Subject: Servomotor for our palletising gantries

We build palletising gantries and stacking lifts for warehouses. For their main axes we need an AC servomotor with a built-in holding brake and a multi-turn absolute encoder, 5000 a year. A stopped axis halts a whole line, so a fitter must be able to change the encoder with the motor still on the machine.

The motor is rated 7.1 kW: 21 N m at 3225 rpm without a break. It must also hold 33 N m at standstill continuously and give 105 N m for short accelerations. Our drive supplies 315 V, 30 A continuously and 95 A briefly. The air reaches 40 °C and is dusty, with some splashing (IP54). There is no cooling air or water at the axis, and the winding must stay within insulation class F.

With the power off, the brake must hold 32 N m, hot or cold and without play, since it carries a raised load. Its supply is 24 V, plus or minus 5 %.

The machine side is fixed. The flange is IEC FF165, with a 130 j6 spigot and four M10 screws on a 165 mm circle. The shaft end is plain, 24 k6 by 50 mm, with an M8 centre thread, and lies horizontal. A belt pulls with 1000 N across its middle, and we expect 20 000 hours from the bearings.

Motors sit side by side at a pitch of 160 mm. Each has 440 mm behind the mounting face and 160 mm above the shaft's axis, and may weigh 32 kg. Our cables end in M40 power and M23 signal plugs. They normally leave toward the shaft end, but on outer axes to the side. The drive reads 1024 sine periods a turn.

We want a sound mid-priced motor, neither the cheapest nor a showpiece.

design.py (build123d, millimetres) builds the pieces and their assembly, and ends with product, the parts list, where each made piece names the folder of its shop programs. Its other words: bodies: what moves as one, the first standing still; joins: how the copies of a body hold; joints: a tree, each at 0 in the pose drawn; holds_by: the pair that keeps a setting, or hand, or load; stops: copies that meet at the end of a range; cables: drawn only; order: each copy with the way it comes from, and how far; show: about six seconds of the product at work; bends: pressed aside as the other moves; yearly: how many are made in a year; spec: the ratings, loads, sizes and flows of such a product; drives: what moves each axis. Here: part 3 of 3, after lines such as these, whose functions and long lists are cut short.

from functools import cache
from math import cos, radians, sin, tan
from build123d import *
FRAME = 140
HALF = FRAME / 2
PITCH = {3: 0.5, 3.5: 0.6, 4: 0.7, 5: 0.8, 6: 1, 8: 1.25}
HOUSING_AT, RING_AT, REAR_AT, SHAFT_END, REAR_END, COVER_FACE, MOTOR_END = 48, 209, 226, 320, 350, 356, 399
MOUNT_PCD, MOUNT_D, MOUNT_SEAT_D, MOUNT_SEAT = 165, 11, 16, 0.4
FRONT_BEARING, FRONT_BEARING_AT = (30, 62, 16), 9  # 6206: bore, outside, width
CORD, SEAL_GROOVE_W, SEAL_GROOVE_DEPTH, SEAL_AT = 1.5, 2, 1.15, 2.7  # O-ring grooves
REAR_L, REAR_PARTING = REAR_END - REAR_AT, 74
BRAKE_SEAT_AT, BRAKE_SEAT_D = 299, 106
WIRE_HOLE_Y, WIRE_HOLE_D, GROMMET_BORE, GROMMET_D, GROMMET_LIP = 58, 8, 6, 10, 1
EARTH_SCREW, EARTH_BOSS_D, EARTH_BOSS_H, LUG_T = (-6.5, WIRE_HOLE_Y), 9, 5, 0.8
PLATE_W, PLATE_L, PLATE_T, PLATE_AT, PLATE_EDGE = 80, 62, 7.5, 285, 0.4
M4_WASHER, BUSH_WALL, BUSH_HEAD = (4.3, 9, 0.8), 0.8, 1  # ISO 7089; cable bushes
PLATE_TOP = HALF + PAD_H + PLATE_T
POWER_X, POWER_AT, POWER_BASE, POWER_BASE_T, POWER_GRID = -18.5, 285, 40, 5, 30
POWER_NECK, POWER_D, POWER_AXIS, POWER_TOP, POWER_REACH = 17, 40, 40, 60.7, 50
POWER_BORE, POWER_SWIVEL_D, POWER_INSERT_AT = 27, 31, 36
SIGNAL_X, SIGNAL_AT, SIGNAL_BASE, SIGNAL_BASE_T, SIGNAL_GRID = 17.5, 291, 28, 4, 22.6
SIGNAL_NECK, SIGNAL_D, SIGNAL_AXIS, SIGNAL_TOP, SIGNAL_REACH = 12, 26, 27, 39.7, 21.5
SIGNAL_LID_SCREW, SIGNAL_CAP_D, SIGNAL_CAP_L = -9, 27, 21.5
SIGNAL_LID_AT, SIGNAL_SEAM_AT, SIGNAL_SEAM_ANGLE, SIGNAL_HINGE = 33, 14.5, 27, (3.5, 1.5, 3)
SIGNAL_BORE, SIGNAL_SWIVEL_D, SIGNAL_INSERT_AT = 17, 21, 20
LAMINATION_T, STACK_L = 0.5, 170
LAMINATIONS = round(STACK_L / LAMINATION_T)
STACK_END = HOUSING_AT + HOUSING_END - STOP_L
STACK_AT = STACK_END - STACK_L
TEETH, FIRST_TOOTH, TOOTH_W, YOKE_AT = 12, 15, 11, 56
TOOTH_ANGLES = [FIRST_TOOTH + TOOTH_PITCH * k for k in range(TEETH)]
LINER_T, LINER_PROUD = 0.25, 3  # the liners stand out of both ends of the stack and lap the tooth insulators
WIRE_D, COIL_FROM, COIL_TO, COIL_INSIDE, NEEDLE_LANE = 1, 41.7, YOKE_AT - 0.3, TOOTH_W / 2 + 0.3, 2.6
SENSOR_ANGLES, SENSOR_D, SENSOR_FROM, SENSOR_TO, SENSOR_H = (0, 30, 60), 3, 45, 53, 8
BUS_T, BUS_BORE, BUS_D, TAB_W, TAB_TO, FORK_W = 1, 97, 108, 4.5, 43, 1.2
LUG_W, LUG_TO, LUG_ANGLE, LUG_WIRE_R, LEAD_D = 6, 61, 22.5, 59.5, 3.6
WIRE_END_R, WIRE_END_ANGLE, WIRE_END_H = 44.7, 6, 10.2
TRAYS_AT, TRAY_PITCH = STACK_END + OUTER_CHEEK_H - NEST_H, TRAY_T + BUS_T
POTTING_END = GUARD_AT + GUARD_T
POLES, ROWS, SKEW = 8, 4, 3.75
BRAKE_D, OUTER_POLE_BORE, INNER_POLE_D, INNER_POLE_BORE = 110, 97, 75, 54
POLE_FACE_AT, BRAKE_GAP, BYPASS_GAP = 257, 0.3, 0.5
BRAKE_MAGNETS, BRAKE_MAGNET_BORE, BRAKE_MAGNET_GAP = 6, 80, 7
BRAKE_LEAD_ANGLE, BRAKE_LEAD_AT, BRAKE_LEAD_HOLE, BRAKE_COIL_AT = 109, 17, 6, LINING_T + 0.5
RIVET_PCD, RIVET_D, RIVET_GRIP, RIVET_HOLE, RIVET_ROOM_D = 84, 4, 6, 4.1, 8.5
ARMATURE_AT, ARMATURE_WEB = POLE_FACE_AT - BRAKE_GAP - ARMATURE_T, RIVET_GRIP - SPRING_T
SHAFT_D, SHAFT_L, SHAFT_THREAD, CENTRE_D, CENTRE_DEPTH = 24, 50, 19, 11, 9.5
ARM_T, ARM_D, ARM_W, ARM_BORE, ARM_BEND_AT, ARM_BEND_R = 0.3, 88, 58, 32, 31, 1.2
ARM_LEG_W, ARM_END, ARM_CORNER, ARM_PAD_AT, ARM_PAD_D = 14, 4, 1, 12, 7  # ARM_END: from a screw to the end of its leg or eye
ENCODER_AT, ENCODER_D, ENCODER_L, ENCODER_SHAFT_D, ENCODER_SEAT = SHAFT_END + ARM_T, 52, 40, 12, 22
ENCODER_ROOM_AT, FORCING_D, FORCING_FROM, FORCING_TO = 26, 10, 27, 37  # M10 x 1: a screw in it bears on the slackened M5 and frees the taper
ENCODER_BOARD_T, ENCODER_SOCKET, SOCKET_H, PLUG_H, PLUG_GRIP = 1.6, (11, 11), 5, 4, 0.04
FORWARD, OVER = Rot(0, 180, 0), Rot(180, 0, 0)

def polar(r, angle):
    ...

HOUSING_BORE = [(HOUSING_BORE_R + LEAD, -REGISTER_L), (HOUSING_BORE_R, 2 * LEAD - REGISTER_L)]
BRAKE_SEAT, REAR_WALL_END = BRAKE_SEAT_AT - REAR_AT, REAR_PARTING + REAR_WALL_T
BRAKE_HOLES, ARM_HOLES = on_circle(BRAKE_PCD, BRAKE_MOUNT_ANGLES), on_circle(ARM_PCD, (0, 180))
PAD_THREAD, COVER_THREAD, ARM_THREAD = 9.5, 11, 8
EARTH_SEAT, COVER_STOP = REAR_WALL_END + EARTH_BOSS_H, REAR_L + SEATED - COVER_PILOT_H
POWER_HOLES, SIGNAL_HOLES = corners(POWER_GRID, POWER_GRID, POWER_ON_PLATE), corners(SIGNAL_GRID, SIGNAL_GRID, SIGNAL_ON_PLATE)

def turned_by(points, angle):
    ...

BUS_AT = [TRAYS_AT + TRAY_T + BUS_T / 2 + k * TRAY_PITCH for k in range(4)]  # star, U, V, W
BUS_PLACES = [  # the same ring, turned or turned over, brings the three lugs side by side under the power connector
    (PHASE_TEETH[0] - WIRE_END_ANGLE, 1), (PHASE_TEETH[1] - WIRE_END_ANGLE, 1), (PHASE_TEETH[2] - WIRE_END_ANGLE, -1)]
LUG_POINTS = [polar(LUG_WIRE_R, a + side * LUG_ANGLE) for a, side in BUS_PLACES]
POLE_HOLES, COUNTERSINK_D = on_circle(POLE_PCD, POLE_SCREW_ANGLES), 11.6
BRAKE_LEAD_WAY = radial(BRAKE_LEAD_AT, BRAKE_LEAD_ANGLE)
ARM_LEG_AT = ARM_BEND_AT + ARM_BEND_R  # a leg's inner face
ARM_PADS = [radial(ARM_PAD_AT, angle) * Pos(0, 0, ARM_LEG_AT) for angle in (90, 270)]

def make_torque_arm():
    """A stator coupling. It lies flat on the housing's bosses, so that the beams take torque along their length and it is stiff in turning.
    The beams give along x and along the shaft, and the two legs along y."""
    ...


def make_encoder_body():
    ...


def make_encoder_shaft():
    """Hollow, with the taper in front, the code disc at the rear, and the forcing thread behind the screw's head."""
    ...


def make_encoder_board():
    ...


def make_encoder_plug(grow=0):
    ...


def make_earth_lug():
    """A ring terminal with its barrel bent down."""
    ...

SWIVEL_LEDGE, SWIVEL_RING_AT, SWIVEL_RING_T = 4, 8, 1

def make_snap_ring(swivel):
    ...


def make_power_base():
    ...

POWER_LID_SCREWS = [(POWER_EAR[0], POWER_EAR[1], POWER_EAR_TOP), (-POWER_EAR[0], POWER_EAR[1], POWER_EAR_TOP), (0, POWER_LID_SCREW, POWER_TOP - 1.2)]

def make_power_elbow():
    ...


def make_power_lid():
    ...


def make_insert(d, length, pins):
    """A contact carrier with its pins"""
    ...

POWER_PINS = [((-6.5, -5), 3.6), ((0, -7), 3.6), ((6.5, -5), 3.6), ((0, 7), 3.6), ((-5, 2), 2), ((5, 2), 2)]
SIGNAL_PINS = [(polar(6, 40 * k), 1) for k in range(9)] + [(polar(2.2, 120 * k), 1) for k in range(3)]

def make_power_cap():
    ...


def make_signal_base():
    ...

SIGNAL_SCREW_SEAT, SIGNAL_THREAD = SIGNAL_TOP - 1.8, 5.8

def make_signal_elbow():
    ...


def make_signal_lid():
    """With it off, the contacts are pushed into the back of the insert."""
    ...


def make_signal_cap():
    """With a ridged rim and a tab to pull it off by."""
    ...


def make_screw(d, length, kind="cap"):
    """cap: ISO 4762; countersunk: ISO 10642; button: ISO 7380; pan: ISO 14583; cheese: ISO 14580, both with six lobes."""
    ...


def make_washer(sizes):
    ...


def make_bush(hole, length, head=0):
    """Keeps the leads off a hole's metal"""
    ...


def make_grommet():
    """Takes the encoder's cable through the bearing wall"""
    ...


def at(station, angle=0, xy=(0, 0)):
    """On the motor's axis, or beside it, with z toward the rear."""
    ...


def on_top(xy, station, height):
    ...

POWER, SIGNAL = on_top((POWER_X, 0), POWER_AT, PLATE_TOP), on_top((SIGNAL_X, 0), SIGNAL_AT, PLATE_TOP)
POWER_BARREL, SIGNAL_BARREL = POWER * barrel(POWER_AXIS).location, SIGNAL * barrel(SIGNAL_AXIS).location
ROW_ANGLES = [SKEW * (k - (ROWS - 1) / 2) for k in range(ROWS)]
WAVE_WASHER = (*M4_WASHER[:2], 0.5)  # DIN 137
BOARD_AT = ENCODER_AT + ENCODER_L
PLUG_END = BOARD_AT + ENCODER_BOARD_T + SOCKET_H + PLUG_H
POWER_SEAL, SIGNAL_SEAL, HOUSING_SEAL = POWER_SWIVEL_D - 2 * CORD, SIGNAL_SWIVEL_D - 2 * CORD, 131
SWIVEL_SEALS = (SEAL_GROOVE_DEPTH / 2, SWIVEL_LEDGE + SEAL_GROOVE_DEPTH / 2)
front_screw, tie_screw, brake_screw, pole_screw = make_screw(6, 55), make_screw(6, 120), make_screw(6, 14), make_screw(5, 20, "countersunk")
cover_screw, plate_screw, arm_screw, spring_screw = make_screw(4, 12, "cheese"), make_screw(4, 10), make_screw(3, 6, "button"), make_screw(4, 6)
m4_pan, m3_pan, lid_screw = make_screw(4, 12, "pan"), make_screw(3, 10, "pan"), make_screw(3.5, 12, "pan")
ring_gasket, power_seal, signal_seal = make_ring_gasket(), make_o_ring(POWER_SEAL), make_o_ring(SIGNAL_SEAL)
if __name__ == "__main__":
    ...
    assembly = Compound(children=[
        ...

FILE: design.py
        at(POLE_FACE_AT) * BRAKE_LEAD_WAY * Pos(0, 0, OUTER_POLE_BORE / 2 - 0.9) * make_bush(BRAKE_LEAD_HOLE, 8),  # Brake bush-1
        *[at(BRAKE_SEAT_AT - (COUNTERSINK_D - 11.2) / 2, 0, xy) * pole_screw for xy in POLE_HOLES],  # Pole screw
        *[at(REAR_AT + REAR_WALL_END, 0, xy) * brake_screw for xy in BRAKE_HOLES],  # Brake screw
        at(REAR_AT + REAR_PARTING, 0, (SIGNAL_X, WIRE_HOLE_Y)) * make_grommet(),  # Grommet-1
        at(REAR_AT + EARTH_SEAT, 0, EARTH_SCREW) * make_earth_lug(),  # Earth lug-1
        at(REAR_AT + EARTH_SEAT + LUG_T, 0, EARTH_SCREW) * make_washer(WAVE_WASHER),  # Earth washer-1
        at(REAR_AT + EARTH_SEAT + LUG_T + WAVE_WASHER[2], 0, EARTH_SCREW) * make_screw(4, 10),  # Earth screw-1
        at(SHAFT_END) * make_torque_arm(),  # Torque arm-1
        *[at(SHAFT_END) * pad * Pos(0, 0, ARM_T) * arm_screw for pad in ARM_PADS],  # Arm screw
        *[at(ENCODER_AT, 0, xy) * arm_screw for xy in ARM_HOLES],  # Arm screw
        at(ENCODER_AT) * make_encoder_body(),  # Encoder body-1
        at(SHAFT_END) * make_encoder_shaft(),  # Encoder shaft-1
        at(BOARD_AT) * make_encoder_board(),  # Encoder board-1

        at(BOARD_AT + ENCODER_BOARD_T + 1, 0, ENCODER_SOCKET) * make_encoder_plug(),  # Encoder plug-1
        at(SHAFT_END + ENCODER_SEAT) * make_screw(5, 40),  # Encoder screw-1
        POWER * OVER * make_bush(POWER_BORE, PLATE_T, BUSH_HEAD),  # Power bush-1
        SIGNAL * OVER * make_bush(SIGNAL_BORE, PLATE_T, BUSH_HEAD),  # Signal bush-1
        POWER * make_power_base(),  # Power base-1
        POWER * make_power_elbow(),  # Power elbow-1
        POWER * make_power_lid(),  # Power lid-1
        POWER_BARREL * Pos(0, 0, POWER_INSERT_AT) * make_insert(35, 20, POWER_PINS),  # Power insert-1
        POWER_BARREL * Pos(0, 0, POWER_REACH) * make_power_cap(),  # Power cap-1
        *[POWER * Pos(0, 0, z) * power_seal for z in SWIVEL_SEALS],  # Power O-ring
        POWER * Pos(0, 0, SWIVEL_RING_AT) * make_snap_ring(POWER_SWIVEL_D),  # Power snap ring-1
        SIGNAL * make_signal_base(),  # Signal base-1
        SIGNAL * make_signal_elbow(),  # Signal elbow-1
        SIGNAL * make_signal_lid(),  # Signal lid-1
        SIGNAL_BARREL * Pos(0, 0, SIGNAL_INSERT_AT) * make_insert(19, 10, SIGNAL_PINS),  # Signal insert-1
        SIGNAL_BARREL * Pos(0, 0, SIGNAL_REACH) * make_signal_cap(),  # Signal cap-1
        *[SIGNAL * Pos(0, 0, z) * signal_seal for z in SWIVEL_SEALS],  # Signal O-ring
        SIGNAL * Pos(0, 0, SWIVEL_RING_AT) * make_snap_ring(SIGNAL_SWIVEL_D),  # Signal snap ring-1
        *[on_top(xy, PLATE_AT, PLATE_TOP + POWER_BASE_T) * m4_pan for xy in POWER_HOLES],  # Power screw
        POWER * Pos(POWER_LID_SCREWS[2]) * m4_pan,  # Power screw-5
        *[on_top(xy, PLATE_AT, PLATE_TOP + SIGNAL_BASE_T) * m3_pan for xy in SIGNAL_HOLES],  # Signal screw
        *[POWER * Pos(xyz) * lid_screw for xyz in POWER_LID_SCREWS[:2]],  # Lid screw
        SIGNAL * Pos(0, SIGNAL_LID_SCREW, SIGNAL_SCREW_SEAT) * make_screw(3, 10, "button"),  # Elbow screw-1
    ])


# ---------------------------------------------------------------- product

FRONT, REAR, UP, DOWN = [0, 1, 0], [0, -1, 0], [0, 0, 1], [0, 0, -1]


def copies(name, count, first=1):
    return [f"{name}-{k}" for k in range(first, first + count)]


def way(x, y, rearward):
    """A direction, from the axes of the pieces on the motor's axis to those of the product."""
    return list(Vector(x, -rearward, y).normalized())


def outward(angle):
    return way(*polar(1, angle), 0)


def spot(x, y, station):
    return [x, -station, HALF + y]


def via(xy, station, heading, body="frame"):
    return [body, spot(*xy, station), heading]


def put(names, side=None, travel=20, **more):
    return {"put": [names] if isinstance(names, str) else names, **({"from": side, "travel": travel} if side else {}), **more}


def group(name, *steps):
    return {"group": name, "steps": list(steps)}


def made(name, material, finish, **more):
    return {name: {"folder": name.lower().replace(" ", "_"), "material": material, "finish": finish, **more}}


def bought(name, what, finish=None, **more):
    return {name: {"bought": what, **({"finish": finish} if finish else {}), **more}}


def male(d, length):
    return [{"male": True, "d": d, "pitch": PITCH[d], "from": [0, 0, 0], "to": [0, 0, -length]}]


def thread(d, pitch, start, end):
    return {"male": False, "d": d, "pitch": pitch, "from": list(start), "to": list(end)}


def female(d, start, depth):
    return thread(d, PITCH[d], start, (*start[:2], start[2] - depth))


def wire(d, colour, *points):
    return {"d": d, "finish": f"{colour} plastic" if colour != "copper" else colour, "through": list(points)}


def to_power_pin(x, forward, pin, radius):
    """Up through the power connector's base and round its elbow to a contact."""
    return [via((POWER_X + x, PLATE_TOP), POWER_AT - forward, UP),
            via((POWER_X + x, PLATE_TOP + POWER_AXIS + pin[1] - radius), POWER_AT - forward, UP, "power elbow"),
            via((POWER_X + x, PLATE_TOP + POWER_AXIS + pin[1]), POWER_AT - forward - radius, FRONT, "power elbow"),
            via((POWER_X - pin[0], PLATE_TOP + POWER_AXIS + pin[1]), POWER_AT - POWER_INSERT_AT, FRONT, "power elbow")]


def to_signal_pin(x, forward, height, radius):
    return [via((SIGNAL_X + x, PLATE_TOP), SIGNAL_AT - forward, UP),
            via((SIGNAL_X + x, PLATE_TOP + SIGNAL_AXIS + height - radius), SIGNAL_AT - forward, UP, "signal elbow"),
            via((SIGNAL_X + x, PLATE_TOP + SIGNAL_AXIS + height), SIGNAL_AT - forward - radius, FRONT, "signal elbow"),
            via((SIGNAL_X + x, PLATE_TOP + SIGNAL_AXIS + height), SIGNAL_AT - SIGNAL_INSERT_AT, FRONT, "signal elbow")]


LEAD_BEND, THIN_BEND, LANE_Y, SENSOR_LANE_R = 13, 6, 59.5, 58.7  # the lanes run over the brake
PHASE_LANES = (LANE_Y, LANE_Y - 1, LANE_Y + 3)  # W crosses over V


def phase_lead(k, colour):
    pin = POWER_PINS[k][0]
    x, rise = -pin[0] * 0.85, POWER_AT - 5
    return wire(LEAD_D, colour, via(LUG_POINTS[k], BUS_AT[k + 1] + BUS_T / 2, REAR),
                via((POWER_X + x, PHASE_LANES[k]), rise - LEAD_BEND, REAR), via((POWER_X + x, PHASE_LANES[k] + LEAD_BEND), rise, UP),
                *to_power_pin(x, 5, pin, LEAD_BEND))


def coil_ends(tooth):
    """A coil starts on the bus ring of its phase and ends on the star ring."""
    bus = next(s for s, (a, _) in zip(BUS_AT[1:], BUS_PLACES) if (tooth - WIRE_END_ANGLE - a) % 90 == 0)
    return [wire(WIRE_D, "copper", via(polar(WIRE_END_R, angle), STACK_END + WIRE_END_H, REAR), via(polar(WIRE_END_R, angle), s + BUS_T / 2, REAR))
            for angle, s in ((tooth - WIRE_END_ANGLE, bus), (tooth + WIRE_END_ANGLE, BUS_AT[0]))]


def brake_lead(side, colour):
    pin, out = POWER_PINS[4 + (side < 0)][0], outward(BRAKE_LEAD_ANGLE)
    start, mouth = (turned_by([(r, -side)], BRAKE_LEAD_ANGLE)[0] for r in (OUTER_POLE_BORE / 2 - 1, BRAKE_D / 2 - 1))
    return wire(1.5, colour, via(start, POLE_FACE_AT + BRAKE_LEAD_AT, out), via(mouth, POLE_FACE_AT + BRAKE_LEAD_AT, out),
                via((POWER_X + 2 * side, HALF - 2), POWER_AT + 1, UP), *to_power_pin(2 * side, -1, pin, LEAD_BEND))


def from_sensor(angle, side):
    start, lane = (turned_by([(r, 0.7 * side)], angle)[0] for r in (SENSOR_TO, SENSOR_LANE_R))
    return [via(start, STACK_END + SENSOR_H, outward(angle)), via(lane, TRAYS_AT, REAR), via(lane, POTTING_END, REAR)]


def backward(points):
    return [[body, point, [-v for v in heading]] for body, point, heading in reversed(points)]


def round_lane(angle, station, rearward=0):
    return via(polar(SENSOR_LANE_R, angle), station, way(*polar(1, angle + 90), rearward))


def sensor_link(a, b):
    return wire(1, "white", *from_sensor(a, 1), *[round_lane(angle, POTTING_END + 6.5) for angle in (a + 7, b - 7)], *backward(from_sensor(b, -1)))


def sensor_lead(x, *points):
    rise = SIGNAL_AT - 5
    return wire(1, "white", *points, via((SIGNAL_X + x, LANE_Y), rise - THIN_BEND, REAR), via((SIGNAL_X + x, LANE_Y + THIN_BEND), rise, UP),
                *to_signal_pin(x, 5, -4, THIN_BEND + 2))


STATOR_SHEETS, ROTOR_SHEETS = copies("Stator lamination", LAMINATIONS), copies("Rotor lamination", LAMINATIONS)
HOUSED_SHEETS = STATOR_SHEETS[round((HOUSING_AT + HOUSING_BORE[1][1] - STACK_AT) / LAMINATION_T):]
COILS, LINERS, CAPS = copies("Coil", TEETH), copies("Slot liner", TEETH), copies("Tooth insulator", 2 * TEETH)
MAGNETS, BRAKE_BLOCKS = copies("Rotor magnet", POLES * ROWS), copies("Brake magnet", BRAKE_MAGNETS)
TRAYS, BUSES, SENSORS = copies("Bus tray", 4), ["Star ring-1", *copies("Bus ring", 3)], copies("Temperature sensor", 3)
ENCODER = "multi-turn absolute encoder, 1024 sine periods, 7 to 12 V, taper shaft"
# The bearings run hot and sit tight on the shaft, so both have the larger clearance and a high-temperature grease for life
SEALED_BEARING = "ball bearing 6206-2RS C3, 30 x 62 x 16, with FKM seals and polyurea grease for 160 C"
SHIELDED_BEARING = "ball bearing 6205-2Z C3, 25 x 52 x 15, with polyurea grease for 160 C"
POWER_ELBOW, SIGNAL_ELBOW = "M40 x 1.5 power receptacle elbow, 6 pins, 630 V 75 A", "M23 x 1 signal receptacle elbow, 12 pins"
PAINT = "black paint"
CASTING, RUBBER, RESIN = "aluminium A380", "rubber NBR", "#b0402f plastic"

product = {
    "name": "AC servomotor 7.1 kW with holding brake and absolute encoder",
    "yearly": 5000,
    "pieces": {
        **made("Front shield", CASTING, PAINT),
        **made("Stator housing", "aluminium 6063-T6", PAINT),
        **made("Intermediate ring", CASTING, PAINT),
        **made("Rear housing", CASTING, PAINT),
        **made("Encoder cover", CASTING, PAINT),
        **made("Connector plate", "aluminium 6061-T6", PAINT),
        **made("Rating label", "PET", "white plastic"),
        **made("Ring gasket", "rubber FKM", "black rubber"),
        **made("Cover gasket", RUBBER, "black rubber"),
        **made("Plate gasket", RUBBER, "black rubber"),
        **made("Stator lamination", "electrical steel M400-50A", "steel"),
        **made("Tooth insulator", "PA6-GF30 V0", "#e8dfc4 plastic"),
        **made("Bus tray", "PA6-GF30 V0", "#e8dfc4 plastic"),
        **made("Lead guard", "PA6-GF30 V0", "#e8dfc4 plastic"),
        **made("Star ring", "copper", "copper"),
        **made("Bus ring", "copper", "copper"),
        **made("Shaft", "steel C45", "steel"),
        **made("Rear journal", "steel C45", "steel"),
        **made("Rotor lamination", "electrical steel M400-50A", "steel"),
        **made("Balancing plate", "stainless steel 303", "stainless steel"),
        **made("Brake hub", "steel C45", "steel"),
        **made("Brake spring", "spring steel", "steel", flexible=True),
        **made("Armature", "mild steel S235", "phosphated steel"),
        **made("Inner pole", "mild steel S235", "phosphated steel"),
        **made("Outer pole", "mild steel S235", "phosphated steel"),
        **made("Pole ring", "stainless steel 304", "stainless steel"),
        **made("Torque arm", "stainless spring steel 301", "stainless steel", flexible=True),
        **bought("Slot liner", "aramid insulating paper 0.25, folded", "#f0e6c8 plastic", material="card", grams=3),
        **bought("Coil", "enamelled copper wire 1.0, class H, 62 turns: motor stator winding 315 V", "copper", material="copper", grams=177),
        **bought("Front potting", "filled epoxy potting resin", RESIN, material="resin", grams=325),
        **bought("Rear potting", "filled epoxy potting resin", RESIN, material="resin", grams=375),
        # Two kinds of sensor share one name and shape
        **bought("Temperature sensor", "winding temperature sensor (one KTY 83, two PTC 150 C)", "red plastic"),
        **bought("Rotor magnet", "NdFeB N38EH motor rotor magnet 42.5 x 26.6 x 4", "nickel", grams=27.5),
        **bought("Bandage", "glass tape with epoxy", "#c9b27a plastic", grams=20),
        **bought("Brake magnet", "NdFeB N38SH magnet segment, 3 thick", "nickel", grams=13.9),
        **bought("Brake coil", "enamelled copper wire 0.4, 730 turns: brake solenoid coil 24 V 22 W", "copper", material="copper", grams=228),
        **bought("Brake potting", "filled epoxy potting resin", RESIN, material="resin", grams=45),
        **bought("Brake lining", "resin-bonded friction ring 97 x 75 x 2", "#4a4038 plastic", material="bakelite"),
        # the narrow gap and this bearing's rubber seals keep splashes out
        **bought("Front bearing inner ring", SEALED_BEARING, "steel", grams=65),
        **bought("Front bearing outer ring", SEALED_BEARING, "steel", grams=135),
        **bought("Rear bearing inner ring", SHIELDED_BEARING, "steel", grams=42),
        **bought("Rear bearing outer ring", SHIELDED_BEARING, "steel", grams=88),
        **bought("Wave spring", "wave spring washer 61 x 51 x 0.5, four waves, 150 N, for bearing 6206", "steel", material="spring steel", flexible=True),
        **bought("Bearing retaining ring", "retaining ring DIN 471 25 x 1.2", "blackened steel", material="spring steel", flexible=True),
        **bought("Key", "parallel key DIN 6885 A 8 x 7 x 22", "steel", material="steel C45"),
        **bought("Shim pack", "shim ring DIN 988 30 x 42 x 0.5", "steel", material="steel DC01"),  # the leaves are drawn as one
        **bought("Bearing shim", "shim ring DIN 988 42 x 52 x 0.3", "steel", material="steel DC01"),
        **bought("Backing washer", "support washer DIN 988 S 25 x 35 x 2", "steel", material="spring steel"),
        **bought("Clip shim", "shim ring DIN 988 25 x 35 x 0.3", "steel", material="steel DC01"),
        **bought("Rivet", f"RIVET {RIVET_D}x{RIVET_GRIP}"),
        **bought("Plate washer", "ISO7089 M4"),
        **bought("Earth washer", "DIN137 M4"),
        **bought("Housing O-ring", f"ORING {HOUSING_SEAL}x{CORD}", material="rubber FKM"),
        **bought("Power O-ring", f"ORING {POWER_SEAL:g}x{CORD}"),
        **bought("Signal O-ring", f"ORING {SIGNAL_SEAL:g}x{CORD}"),
        # All screws but the earth screw are bought with a locking coat; on the front, plate, power and signal screws, whose holes
        # go through, it also seals the thread. The coat is not drawn
        **bought("Front screw", "ISO4762 M6x55"),
        **bought("Tie screw", "ISO4762 M6x120"),  # tightened to 5 N m, which the spigots' stops bear
        **bought("Brake screw", "ISO4762 M6x14"),
        **bought("Pole screw", "ISO10642 M5x20", "stainless steel"),  # austenitic, so that they don't short the magnets
        **bought("Spring screw", "ISO4762 M4x6"),
        **bought("Encoder screw", "ISO4762 M5x40"),
        **bought("Arm screw", "ISO7380 M3x6"),
        **bought("Earth screw", "ISO4762 M4x10"),
        **bought("Plate screw", "socket cap screw ISO 4762 M4x10 with a sealing thread coat all round", PAINT, material="steel", threads=male(4, 10)),
        **bought("Cover screw", "hexalobular cheese head screw ISO 14580 M4x12", PAINT, material="steel", threads=male(4, 12)),
        **bought("Power screw", "hexalobular pan head screw ISO 14583 M4x12", PAINT, material="steel", threads=male(4, 12)),
        **bought("Signal screw", "hexalobular pan head screw ISO 14583 M3x10", PAINT, material="steel", threads=male(3, 10)),
        **bought("Lid screw", "hexalobular pan head screw ISO 14583 M3.5x12", PAINT, material="steel", threads=male(3.5, 12)),
        **bought("Elbow screw", "ISO7380 M3x10", PAINT),
        **bought("Brake bush", f"insulating cable bush for a {BRAKE_LEAD_HOLE} hole", "white plastic", material="PA6"),
        **bought("Power bush", f"insulating cable bush for a {POWER_BORE} hole", "white plastic", material="PA6"),
        **bought("Signal bush", f"insulating cable bush for a {SIGNAL_BORE} hole", "white plastic", material="PA6"),
        **bought("Grommet", f"rubber grommet {GROMMET_BORE} for an {WIRE_HOLE_D} hole", "black rubber", material=RUBBER),
        **bought("Earth lug", "ring terminal M4 for 4 mm2, angled", "tin", material="copper"),
        **bought("Encoder body", ENCODER, "aluminium", grams=150,
                 threads=[thread(3, PITCH[3], *((0, side * r, ARM_PAD_AT - ARM_T) for r in (ARM_LEG_AT, ARM_LEG_AT - ARM_THREAD))) for side in (1, -1)]),
        **bought("Encoder shaft", ENCODER, "stainless steel", grams=35, threads=[thread(FORCING_D, 1, (0, 0, FORCING_TO), (0, 0, FORCING_FROM))]),
        **bought("Encoder board", ENCODER, "green plastic", grams=15),
        **bought("Encoder plug", "keyed crimp plug, 8 poles", "white plastic", grams=1),
        # Each receptacle is sold as one unit; its flange, elbow, lid, insert, seals and snap ring are listed one by one
        **bought("Power base", "M40 receptacle swivel flange 40 x 40", PAINT, material="zinc"),
        **bought("Power elbow", POWER_ELBOW, PAINT, material="zinc",
                 threads=[female(d, (x, y, seam), seam - z + 13) for d, seam, (x, y, z) in zip((3.5, 3.5, 4), (42.5, 42.5, 52), POWER_LID_SCREWS)]),
        **bought("Power lid", "lid of the M40 receptacle elbow", PAINT, material="zinc"),
        **bought("Power insert", POWER_ELBOW, "orange plastic", grams=40),
        **bought("Power snap ring", "snap ring 31 x 1", "steel", material="spring steel", flexible=True),
        **bought("Signal snap ring", "snap ring 21 x 1", "steel", material="spring steel", flexible=True),
        **bought("Power cap", "push-on dust cap for M40", "yellow plastic", material="LDPE"),
        **bought("Signal base", "M23 receptacle swivel flange 28 x 28", PAINT, material="zinc"),
        **bought("Signal elbow", SIGNAL_ELBOW, PAINT, material="zinc", threads=[female(3, (0, SIGNAL_LID_SCREW, SIGNAL_LID_AT), SIGNAL_THREAD)]),
        **bought("Signal lid", "lid of the M23 receptacle elbow", PAINT, material="zinc"),
        **bought("Signal insert", SIGNAL_ELBOW, "green plastic", grams=6),
        **bought("Signal cap", "push-on dust cap for M23", "black plastic", material="LDPE"),
    },
    "bodies": {
        "frame": [],
        "rotor": ["Shaft-1", "Rear journal-1", *ROTOR_SHEETS, *MAGNETS, *copies("Balancing plate", 2), "Bandage-1", "Front bearing inner ring-1",
                  "Rear bearing inner ring-1", "Bearing retaining ring-1", "Key-1", "Brake hub-1",
                  "Shim pack-1", "Backing washer-1", "Clip shim-1", *copies("Spring screw", 3), "Encoder shaft-1", "Encoder screw-1"],
        # The spring bends between hub and armature; it is listed with the armature
        "armature": ["Armature-1", "Brake spring-1", *copies("Rivet", 3)],
        "power elbow": ["Power elbow-1", "Power lid-1", "Power insert-1", "Power cap-1", "Power snap ring-1", "Power screw-5", *copies("Lid screw", 2)],
        "signal elbow": ["Signal elbow-1", "Signal lid-1", "Signal insert-1", "Signal cap-1", "Signal snap ring-1", "Elbow screw-1"],
    },
    "joins": [
        # Both stacks are bonded with baking varnish; the housing is shrunk and bonded on the one, and the other is pressed on the shaft
        *[[a, b, "glue"] for sheets in (STATOR_SHEETS, ROTOR_SHEETS) for a, b in zip(sheets, sheets[1:])],
        *[[sheet, "Stator housing-1", how] for sheet in HOUSED_SHEETS for how in ("press", "glue")],
        *[[sheet, "Shaft-1", "press"] for sheet in ROTOR_SHEETS],
        # A peg passes six sheets and is joined to the first; the coil then binds the insulator down
        *[[cap, STATOR_SHEETS[-(k >= TEETH)], "press"] for k, cap in enumerate(CAPS)],
        *[[COILS[k % TEETH], cap, "tie"] for k, cap in enumerate(CAPS)],
        *[[coil, f"{end} potting-1", "glue"] for coil in COILS for end in ("Front", "Rear")],
        *[[sensor, "Rear potting-1", "glue"] for sensor in SENSORS],
        # The resin binds trays, rings and guard; the wire ends and leads that are welded to the rings are only drawn as cables
        *[[part, "Rear potting-1", "glue"] for part in (*TRAYS, *BUSES, "Lead guard-1", "Stator housing-1")],
        # A magnet is glued to all 85 sheets under it and is joined to the middle one; the tape is cured onto magnets and plates
        *[[magnet, ROTOR_SHEETS[(k // POLES * 2 + 1) * LAMINATIONS // (2 * ROWS)], "glue"] for k, magnet in enumerate(MAGNETS)],
        *[[plate, "Shaft-1", "press"] for plate in copies("Balancing plate", 2)],
        *[["Bandage-1", plate, "glue"] for plate in copies("Balancing plate", 2)],
        ["Front bearing inner ring-1", "Shaft-1", "press"], ["Rear bearing inner ring-1", "Rear journal-1", "press"],
        ["Rear journal-1", "Shaft-1", "press"], ["Brake hub-1", "Rear journal-1", "press"],
        *[[block, "Inner pole-1", "glue"] for block in BRAKE_BLOCKS],
        *[[rivet, "Brake spring-1", "stake"] for rivet in copies("Rivet", 3)],
        ["Brake potting-1", "Outer pole-1", "glue"], ["Brake coil-1", "Brake potting-1", "glue"], ["Brake lining-1", "Brake potting-1", "glue"],
        ["Brake bush-1", "Outer pole-1", "press"], ["Brake bush-1", "Brake potting-1", "glue"],
        ["Power bush-1", "Connector plate-1", "press"], ["Signal bush-1", "Connector plate-1", "press"], ["Grommet-1", "Rear housing-1", "snap"],
        ["Encoder plug-1", "Encoder board-1", "press"], ["Rating label-1", "Stator housing-1", "glue"],
        *[[f"{kind} {part}-1", f"{kind} elbow-1", how] for kind in ("Power", "Signal")
          for part, how in (("cap", "press"), ("insert", "press"), ("snap ring", "snap"))],
    ],
    "joints": [
        {"name": "shaft", "type": "hinge", "on": "frame", "moves": "rotor", "at": spot(0, 0, FRONT_BEARING_AT), "axis": FRONT},
        # Without current the magnets pull the armature through the gap onto the poles; it is drawn lifted, as when the motor runs
        {"name": "brake", "type": "slide", "on": "rotor", "moves": "armature", "at": spot(0, 0, ARMATURE_AT), "axis": REAR, "range": [0, BRAKE_GAP]},
        {"name": "power swivel", "type": "hinge", "on": "frame", "moves": "power elbow", "at": list(POWER.position), "axis": UP, "range": [0, 195],
         "holds_by": ["Power elbow-1", "Power O-ring-2"]},
        {"name": "signal swivel", "type": "hinge", "on": "frame", "moves": "signal elbow", "at": list(SIGNAL.position), "axis": UP, "range": [-211, 0],
         "holds_by": ["Signal elbow-1", "Signal O-ring-2"]},
    ],
    "stops": [{"joint": "brake", "at": 0, "between": ["Armature-1", "Brake hub-1"]},
              {"joint": "brake", "at": BRAKE_GAP, "between": ["Armature-1", "Outer pole-1"]}],
    "bends": [["Brake spring-1", screw] for screw in copies("Spring screw", 3)],
    "drives": [
        {"joint": "shaft", "by": ["Coil-1", "Rotor magnet-1"], "rated": 21, "peak": 105, "speed": 3225 * 6, "brake": True},
    ],
    # Supply, all from a servo drive in its cabinet, which also holds the stop circuit:
    #   315 V three-phase, 15.6 A for 21 N m, 27 A for 37 N m at standstill, 85 A for 105 N m: M40 pins U, V, W, three leads of 4 mm2 to the bus rings
    #   protective earth: M40 pin PE, 4 mm2 to its own screw in the rear housing
    #   24 V, 0.9 A for the brake, which holds when this fails: M40 pins + and -, two leads of 0.5 mm2 to the coil
    #   7 to 12 V, 0.08 A for the encoder, with its sine, cosine and data pairs: M23, one screened cable of eight cores
    #   2 mA through the three temperature sensors in series: M23, two leads of 0.14 mm2
    "cables": [
        *[phase_lead(k, colour) for k, colour in enumerate(("black", "brown", "grey"))],
        *[end for tooth in TOOTH_ANGLES for end in coil_ends(tooth)],
        wire(LEAD_D, "#8fc31f", via((POWER_X, WIRE_HOLE_Y), REAR_AT + EARTH_SEAT - 6, FRONT),
             via((POWER_X, WIRE_HOLE_Y + LEAD_BEND), POWER_AT + 6, UP), *to_power_pin(0, -6, POWER_PINS[3][0], LEAD_BEND)),
        brake_lead(1, "red"), brake_lead(-1, "blue"),
        wire(4, "grey", via(ENCODER_SOCKET, PLUG_END, REAR), via((14.2, 23.5), PLUG_END + LEAD_BEND, way(6.5, 25, 0)), via((SIGNAL_X, 36), PLUG_END, FRONT),
             via((SIGNAL_X, 36), SHAFT_END + 10, FRONT), via((SIGNAL_X, 47), SHAFT_END - 3, way(0, 1, -0.16)),
             via((SIGNAL_X, WIRE_HOLE_Y), SIGNAL_AT + LEAD_BEND, FRONT),
             via((SIGNAL_X, WIRE_HOLE_Y + LEAD_BEND), SIGNAL_AT, UP), *to_signal_pin(0, 0, 2, LEAD_BEND)),
        *[sensor_link(a, b) for a, b in zip(SENSOR_ANGLES, SENSOR_ANGLES[1:])],
        sensor_lead(-2, *from_sensor(SENSOR_ANGLES[-1], 1), via(polar(SENSOR_LANE_R + 1, 68), POTTING_END + 18, way(-0.3, 0.1, 1))),
        sensor_lead(2, *from_sensor(SENSOR_ANGLES[0], -1), *[round_lane(12 + 16 * k, POTTING_END + 13 + 7 * k, 0.45) for k in range(4)]),
    ],
    # Every lead is cut to length and ends in a crimped contact, no thicker than itself. As the rear housing slides on, the leads of stator
    # and brake are drawn up through its windows; the encoder's goes contacts first through the grommet. Plate, bases and open elbows
    # are threaded over them, the contacts latch into the keyed inserts from behind, and then the lids go on.
    "order": [
        group("stator",
              put(STATOR_SHEETS[0]), *[put(sheet, REAR, 2) for sheet in STATOR_SHEETS[1:]],
              put(LINERS, REAR, STACK_L + 2 * LINER_PROUD), put(CAPS[:TEETH], FRONT), put(CAPS[TEETH:], REAR), put(COILS, in_place="wound"),
              put(SENSORS, REAR), put("Stator housing-1", REAR, 210),
              *[put(name, REAR) for pair in zip(TRAYS, BUSES) for name in pair], put("Lead guard-1", REAR),
              put("Front potting-1", in_place="poured"), put("Rear potting-1", in_place="poured")),
        put("@stator"),
        put("Housing O-ring-1", FRONT, 30),
        put("Front shield-1", FRONT, 40), put(copies("Front screw", 8), FRONT, 70), put("Wave spring-1", REAR, 250),
        group("armature set",
              put("Armature-1"), put("Brake spring-1", FRONT), put(copies("Rivet", 3), FRONT), put("Brake hub-1", FRONT, 35),
              put(copies("Spring screw", 3), REAR)),
        group("brake body",
              put("Inner pole-1"), put("Pole ring-1", FRONT, 40), put(BRAKE_BLOCKS, FRONT, 40), put("Outer pole-1", FRONT, 40),
              put(copies("Pole screw", 3), REAR), put("Brake bush-1", outward(BRAKE_LEAD_ANGLE), 10), put("Brake coil-1", FRONT, 30),
              put("Brake potting-1", in_place="poured"), put("Brake lining-1", FRONT)),
        # The whole brake and both bearings go on the rotor, where the gap lies open to a feeler. It is gauged with the pilot held against the
        # rear bearing's outer ring and both pushed forward with the wave spring's force, so that the bearing's own play is taken up as in
        # the motor. The rear housing, with its shim stuck in by grease, then slides over that ring, and comes off again without loading the balls.
        group("rotor set",
              put("Shaft-1"), put("Rear journal-1", REAR, 45), put("Balancing plate-1", REAR, 300),
              group("core", put(ROTOR_SHEETS[0]), *[put(sheet, REAR, 2) for sheet in ROTOR_SHEETS[1:]]), put("@core", REAR, 300),
              *[put(magnet, outward(ROW_ANGLES[k // POLES] + 360 / POLES * k), 10) for k, magnet in enumerate(MAGNETS)],
              put("Balancing plate-2", REAR, 120), put("Bandage-1", in_place="wound"),
              put(["Front bearing inner ring-1", "Front bearing outer ring-1"], FRONT, 80),
              put("Shim pack-1", REAR, 90), put("Key-1", outward(0)), put("@armature set", REAR, 90), put("@brake body", REAR, 70),
              put("Backing washer-1", REAR, 30), put(["Rear bearing inner ring-1", "Rear bearing outer ring-1"], REAR, 25),
              put("Clip shim-1", REAR), put("Bearing retaining ring-1", REAR)),
        put("@rotor set", REAR, 310),
        put("Ring gasket-1", REAR, 120), put("Intermediate ring-1", REAR, 120), put("Ring gasket-2", REAR, 110),
        group("rear end",
              put("Rear housing-1"), put("Grommet-1", REAR, 55), put("Earth lug-1", REAR, 55), put("Earth washer-1", REAR, 55),
              put("Earth screw-1", REAR, 55),
              put("Bearing shim-1", FRONT, 95)),
        put("@rear end", REAR, 100), put(copies("Brake screw", 3), REAR, 65), put(copies("Tie screw", 4), REAR, 165),
        group("encoder",
              put(["Encoder body-1", "Encoder shaft-1", "Encoder board-1"]), put("Torque arm-1", FRONT, 30), put("Arm screw-1", UP), put("Arm screw-2", DOWN)),
        put("@encoder", REAR, 50), put("Encoder screw-1", REAR, 70), put(copies("Arm screw", 2, 3), REAR, 60), put("Encoder plug-1", REAR),
        put("Cover gasket-1", REAR, 60), put("Encoder cover-1", REAR, 60), put(copies("Cover screw", 4), REAR, 90),
        group("plate", put("Connector plate-1"), put(["Power bush-1", "Signal bush-1"], DOWN)),
        put("Plate gasket-1", UP), put(copies("Plate washer", 4), UP), put("@plate", UP), put(copies("Plate screw", 4), UP),
        put(["Power O-ring-1", "Signal O-ring-1"], UP), put(["Power base-1", "Signal base-1"], UP),
        put(copies("Power screw", 4) + copies("Signal screw", 4), UP, 30),
        put(["Power O-ring-2", "Signal O-ring-2"], UP),
        group("signal socket", put(["Signal elbow-1", "Signal insert-1"]), put("Signal snap ring-1", DOWN)),
        put("@signal socket", UP), put("Signal lid-1", UP), put("Elbow screw-1", UP), put("Signal cap-1", FRONT, 25),
        group("power socket", put(["Power elbow-1", "Power insert-1"]), put("Power snap ring-1", DOWN)),
        put("@power socket", UP, 50), put("Power lid-1", UP), put(["Power screw-5", *copies("Lid screw", 2)], UP, 30), put("Power cap-1", FRONT, 25),
        put("Rating label-1", UP, 5),
    ],
    "show": [
        {"move": {"brake": BRAKE_GAP}, "seconds": 0.3}, {"move": {"power swivel": 90, "signal swivel": -90}, "seconds": 1},
        {"move": {"power swivel": 0, "signal swivel": 0}, "seconds": 1}, {"move": {"brake": 0}, "seconds": 0.3},
        {"move": {"shaft": 1080}, "seconds": 2}, {"move": {"shaft": 360}, "seconds": 1.5}, {"move": {"brake": BRAKE_GAP}, "seconds": 0.3},
    ],
    "spec": {"size": [FRAME, SHAFT_L + MOTOR_END, None], "grams": 28220, "volts": 315, "watts": 7100, "ip": 54,
             "mates": [["Front shield-1", f"PCD {MOUNT_PCD}"], ["Shaft-1", "M8"]],
             "loads": [{"on": "Shaft-1", "newtons": 1000, "way": [0, 0, -1], "at": spot(0, 0, -SHAFT_L / 2)}, {"joint": "shaft", "newton_metres": 105}]},
}
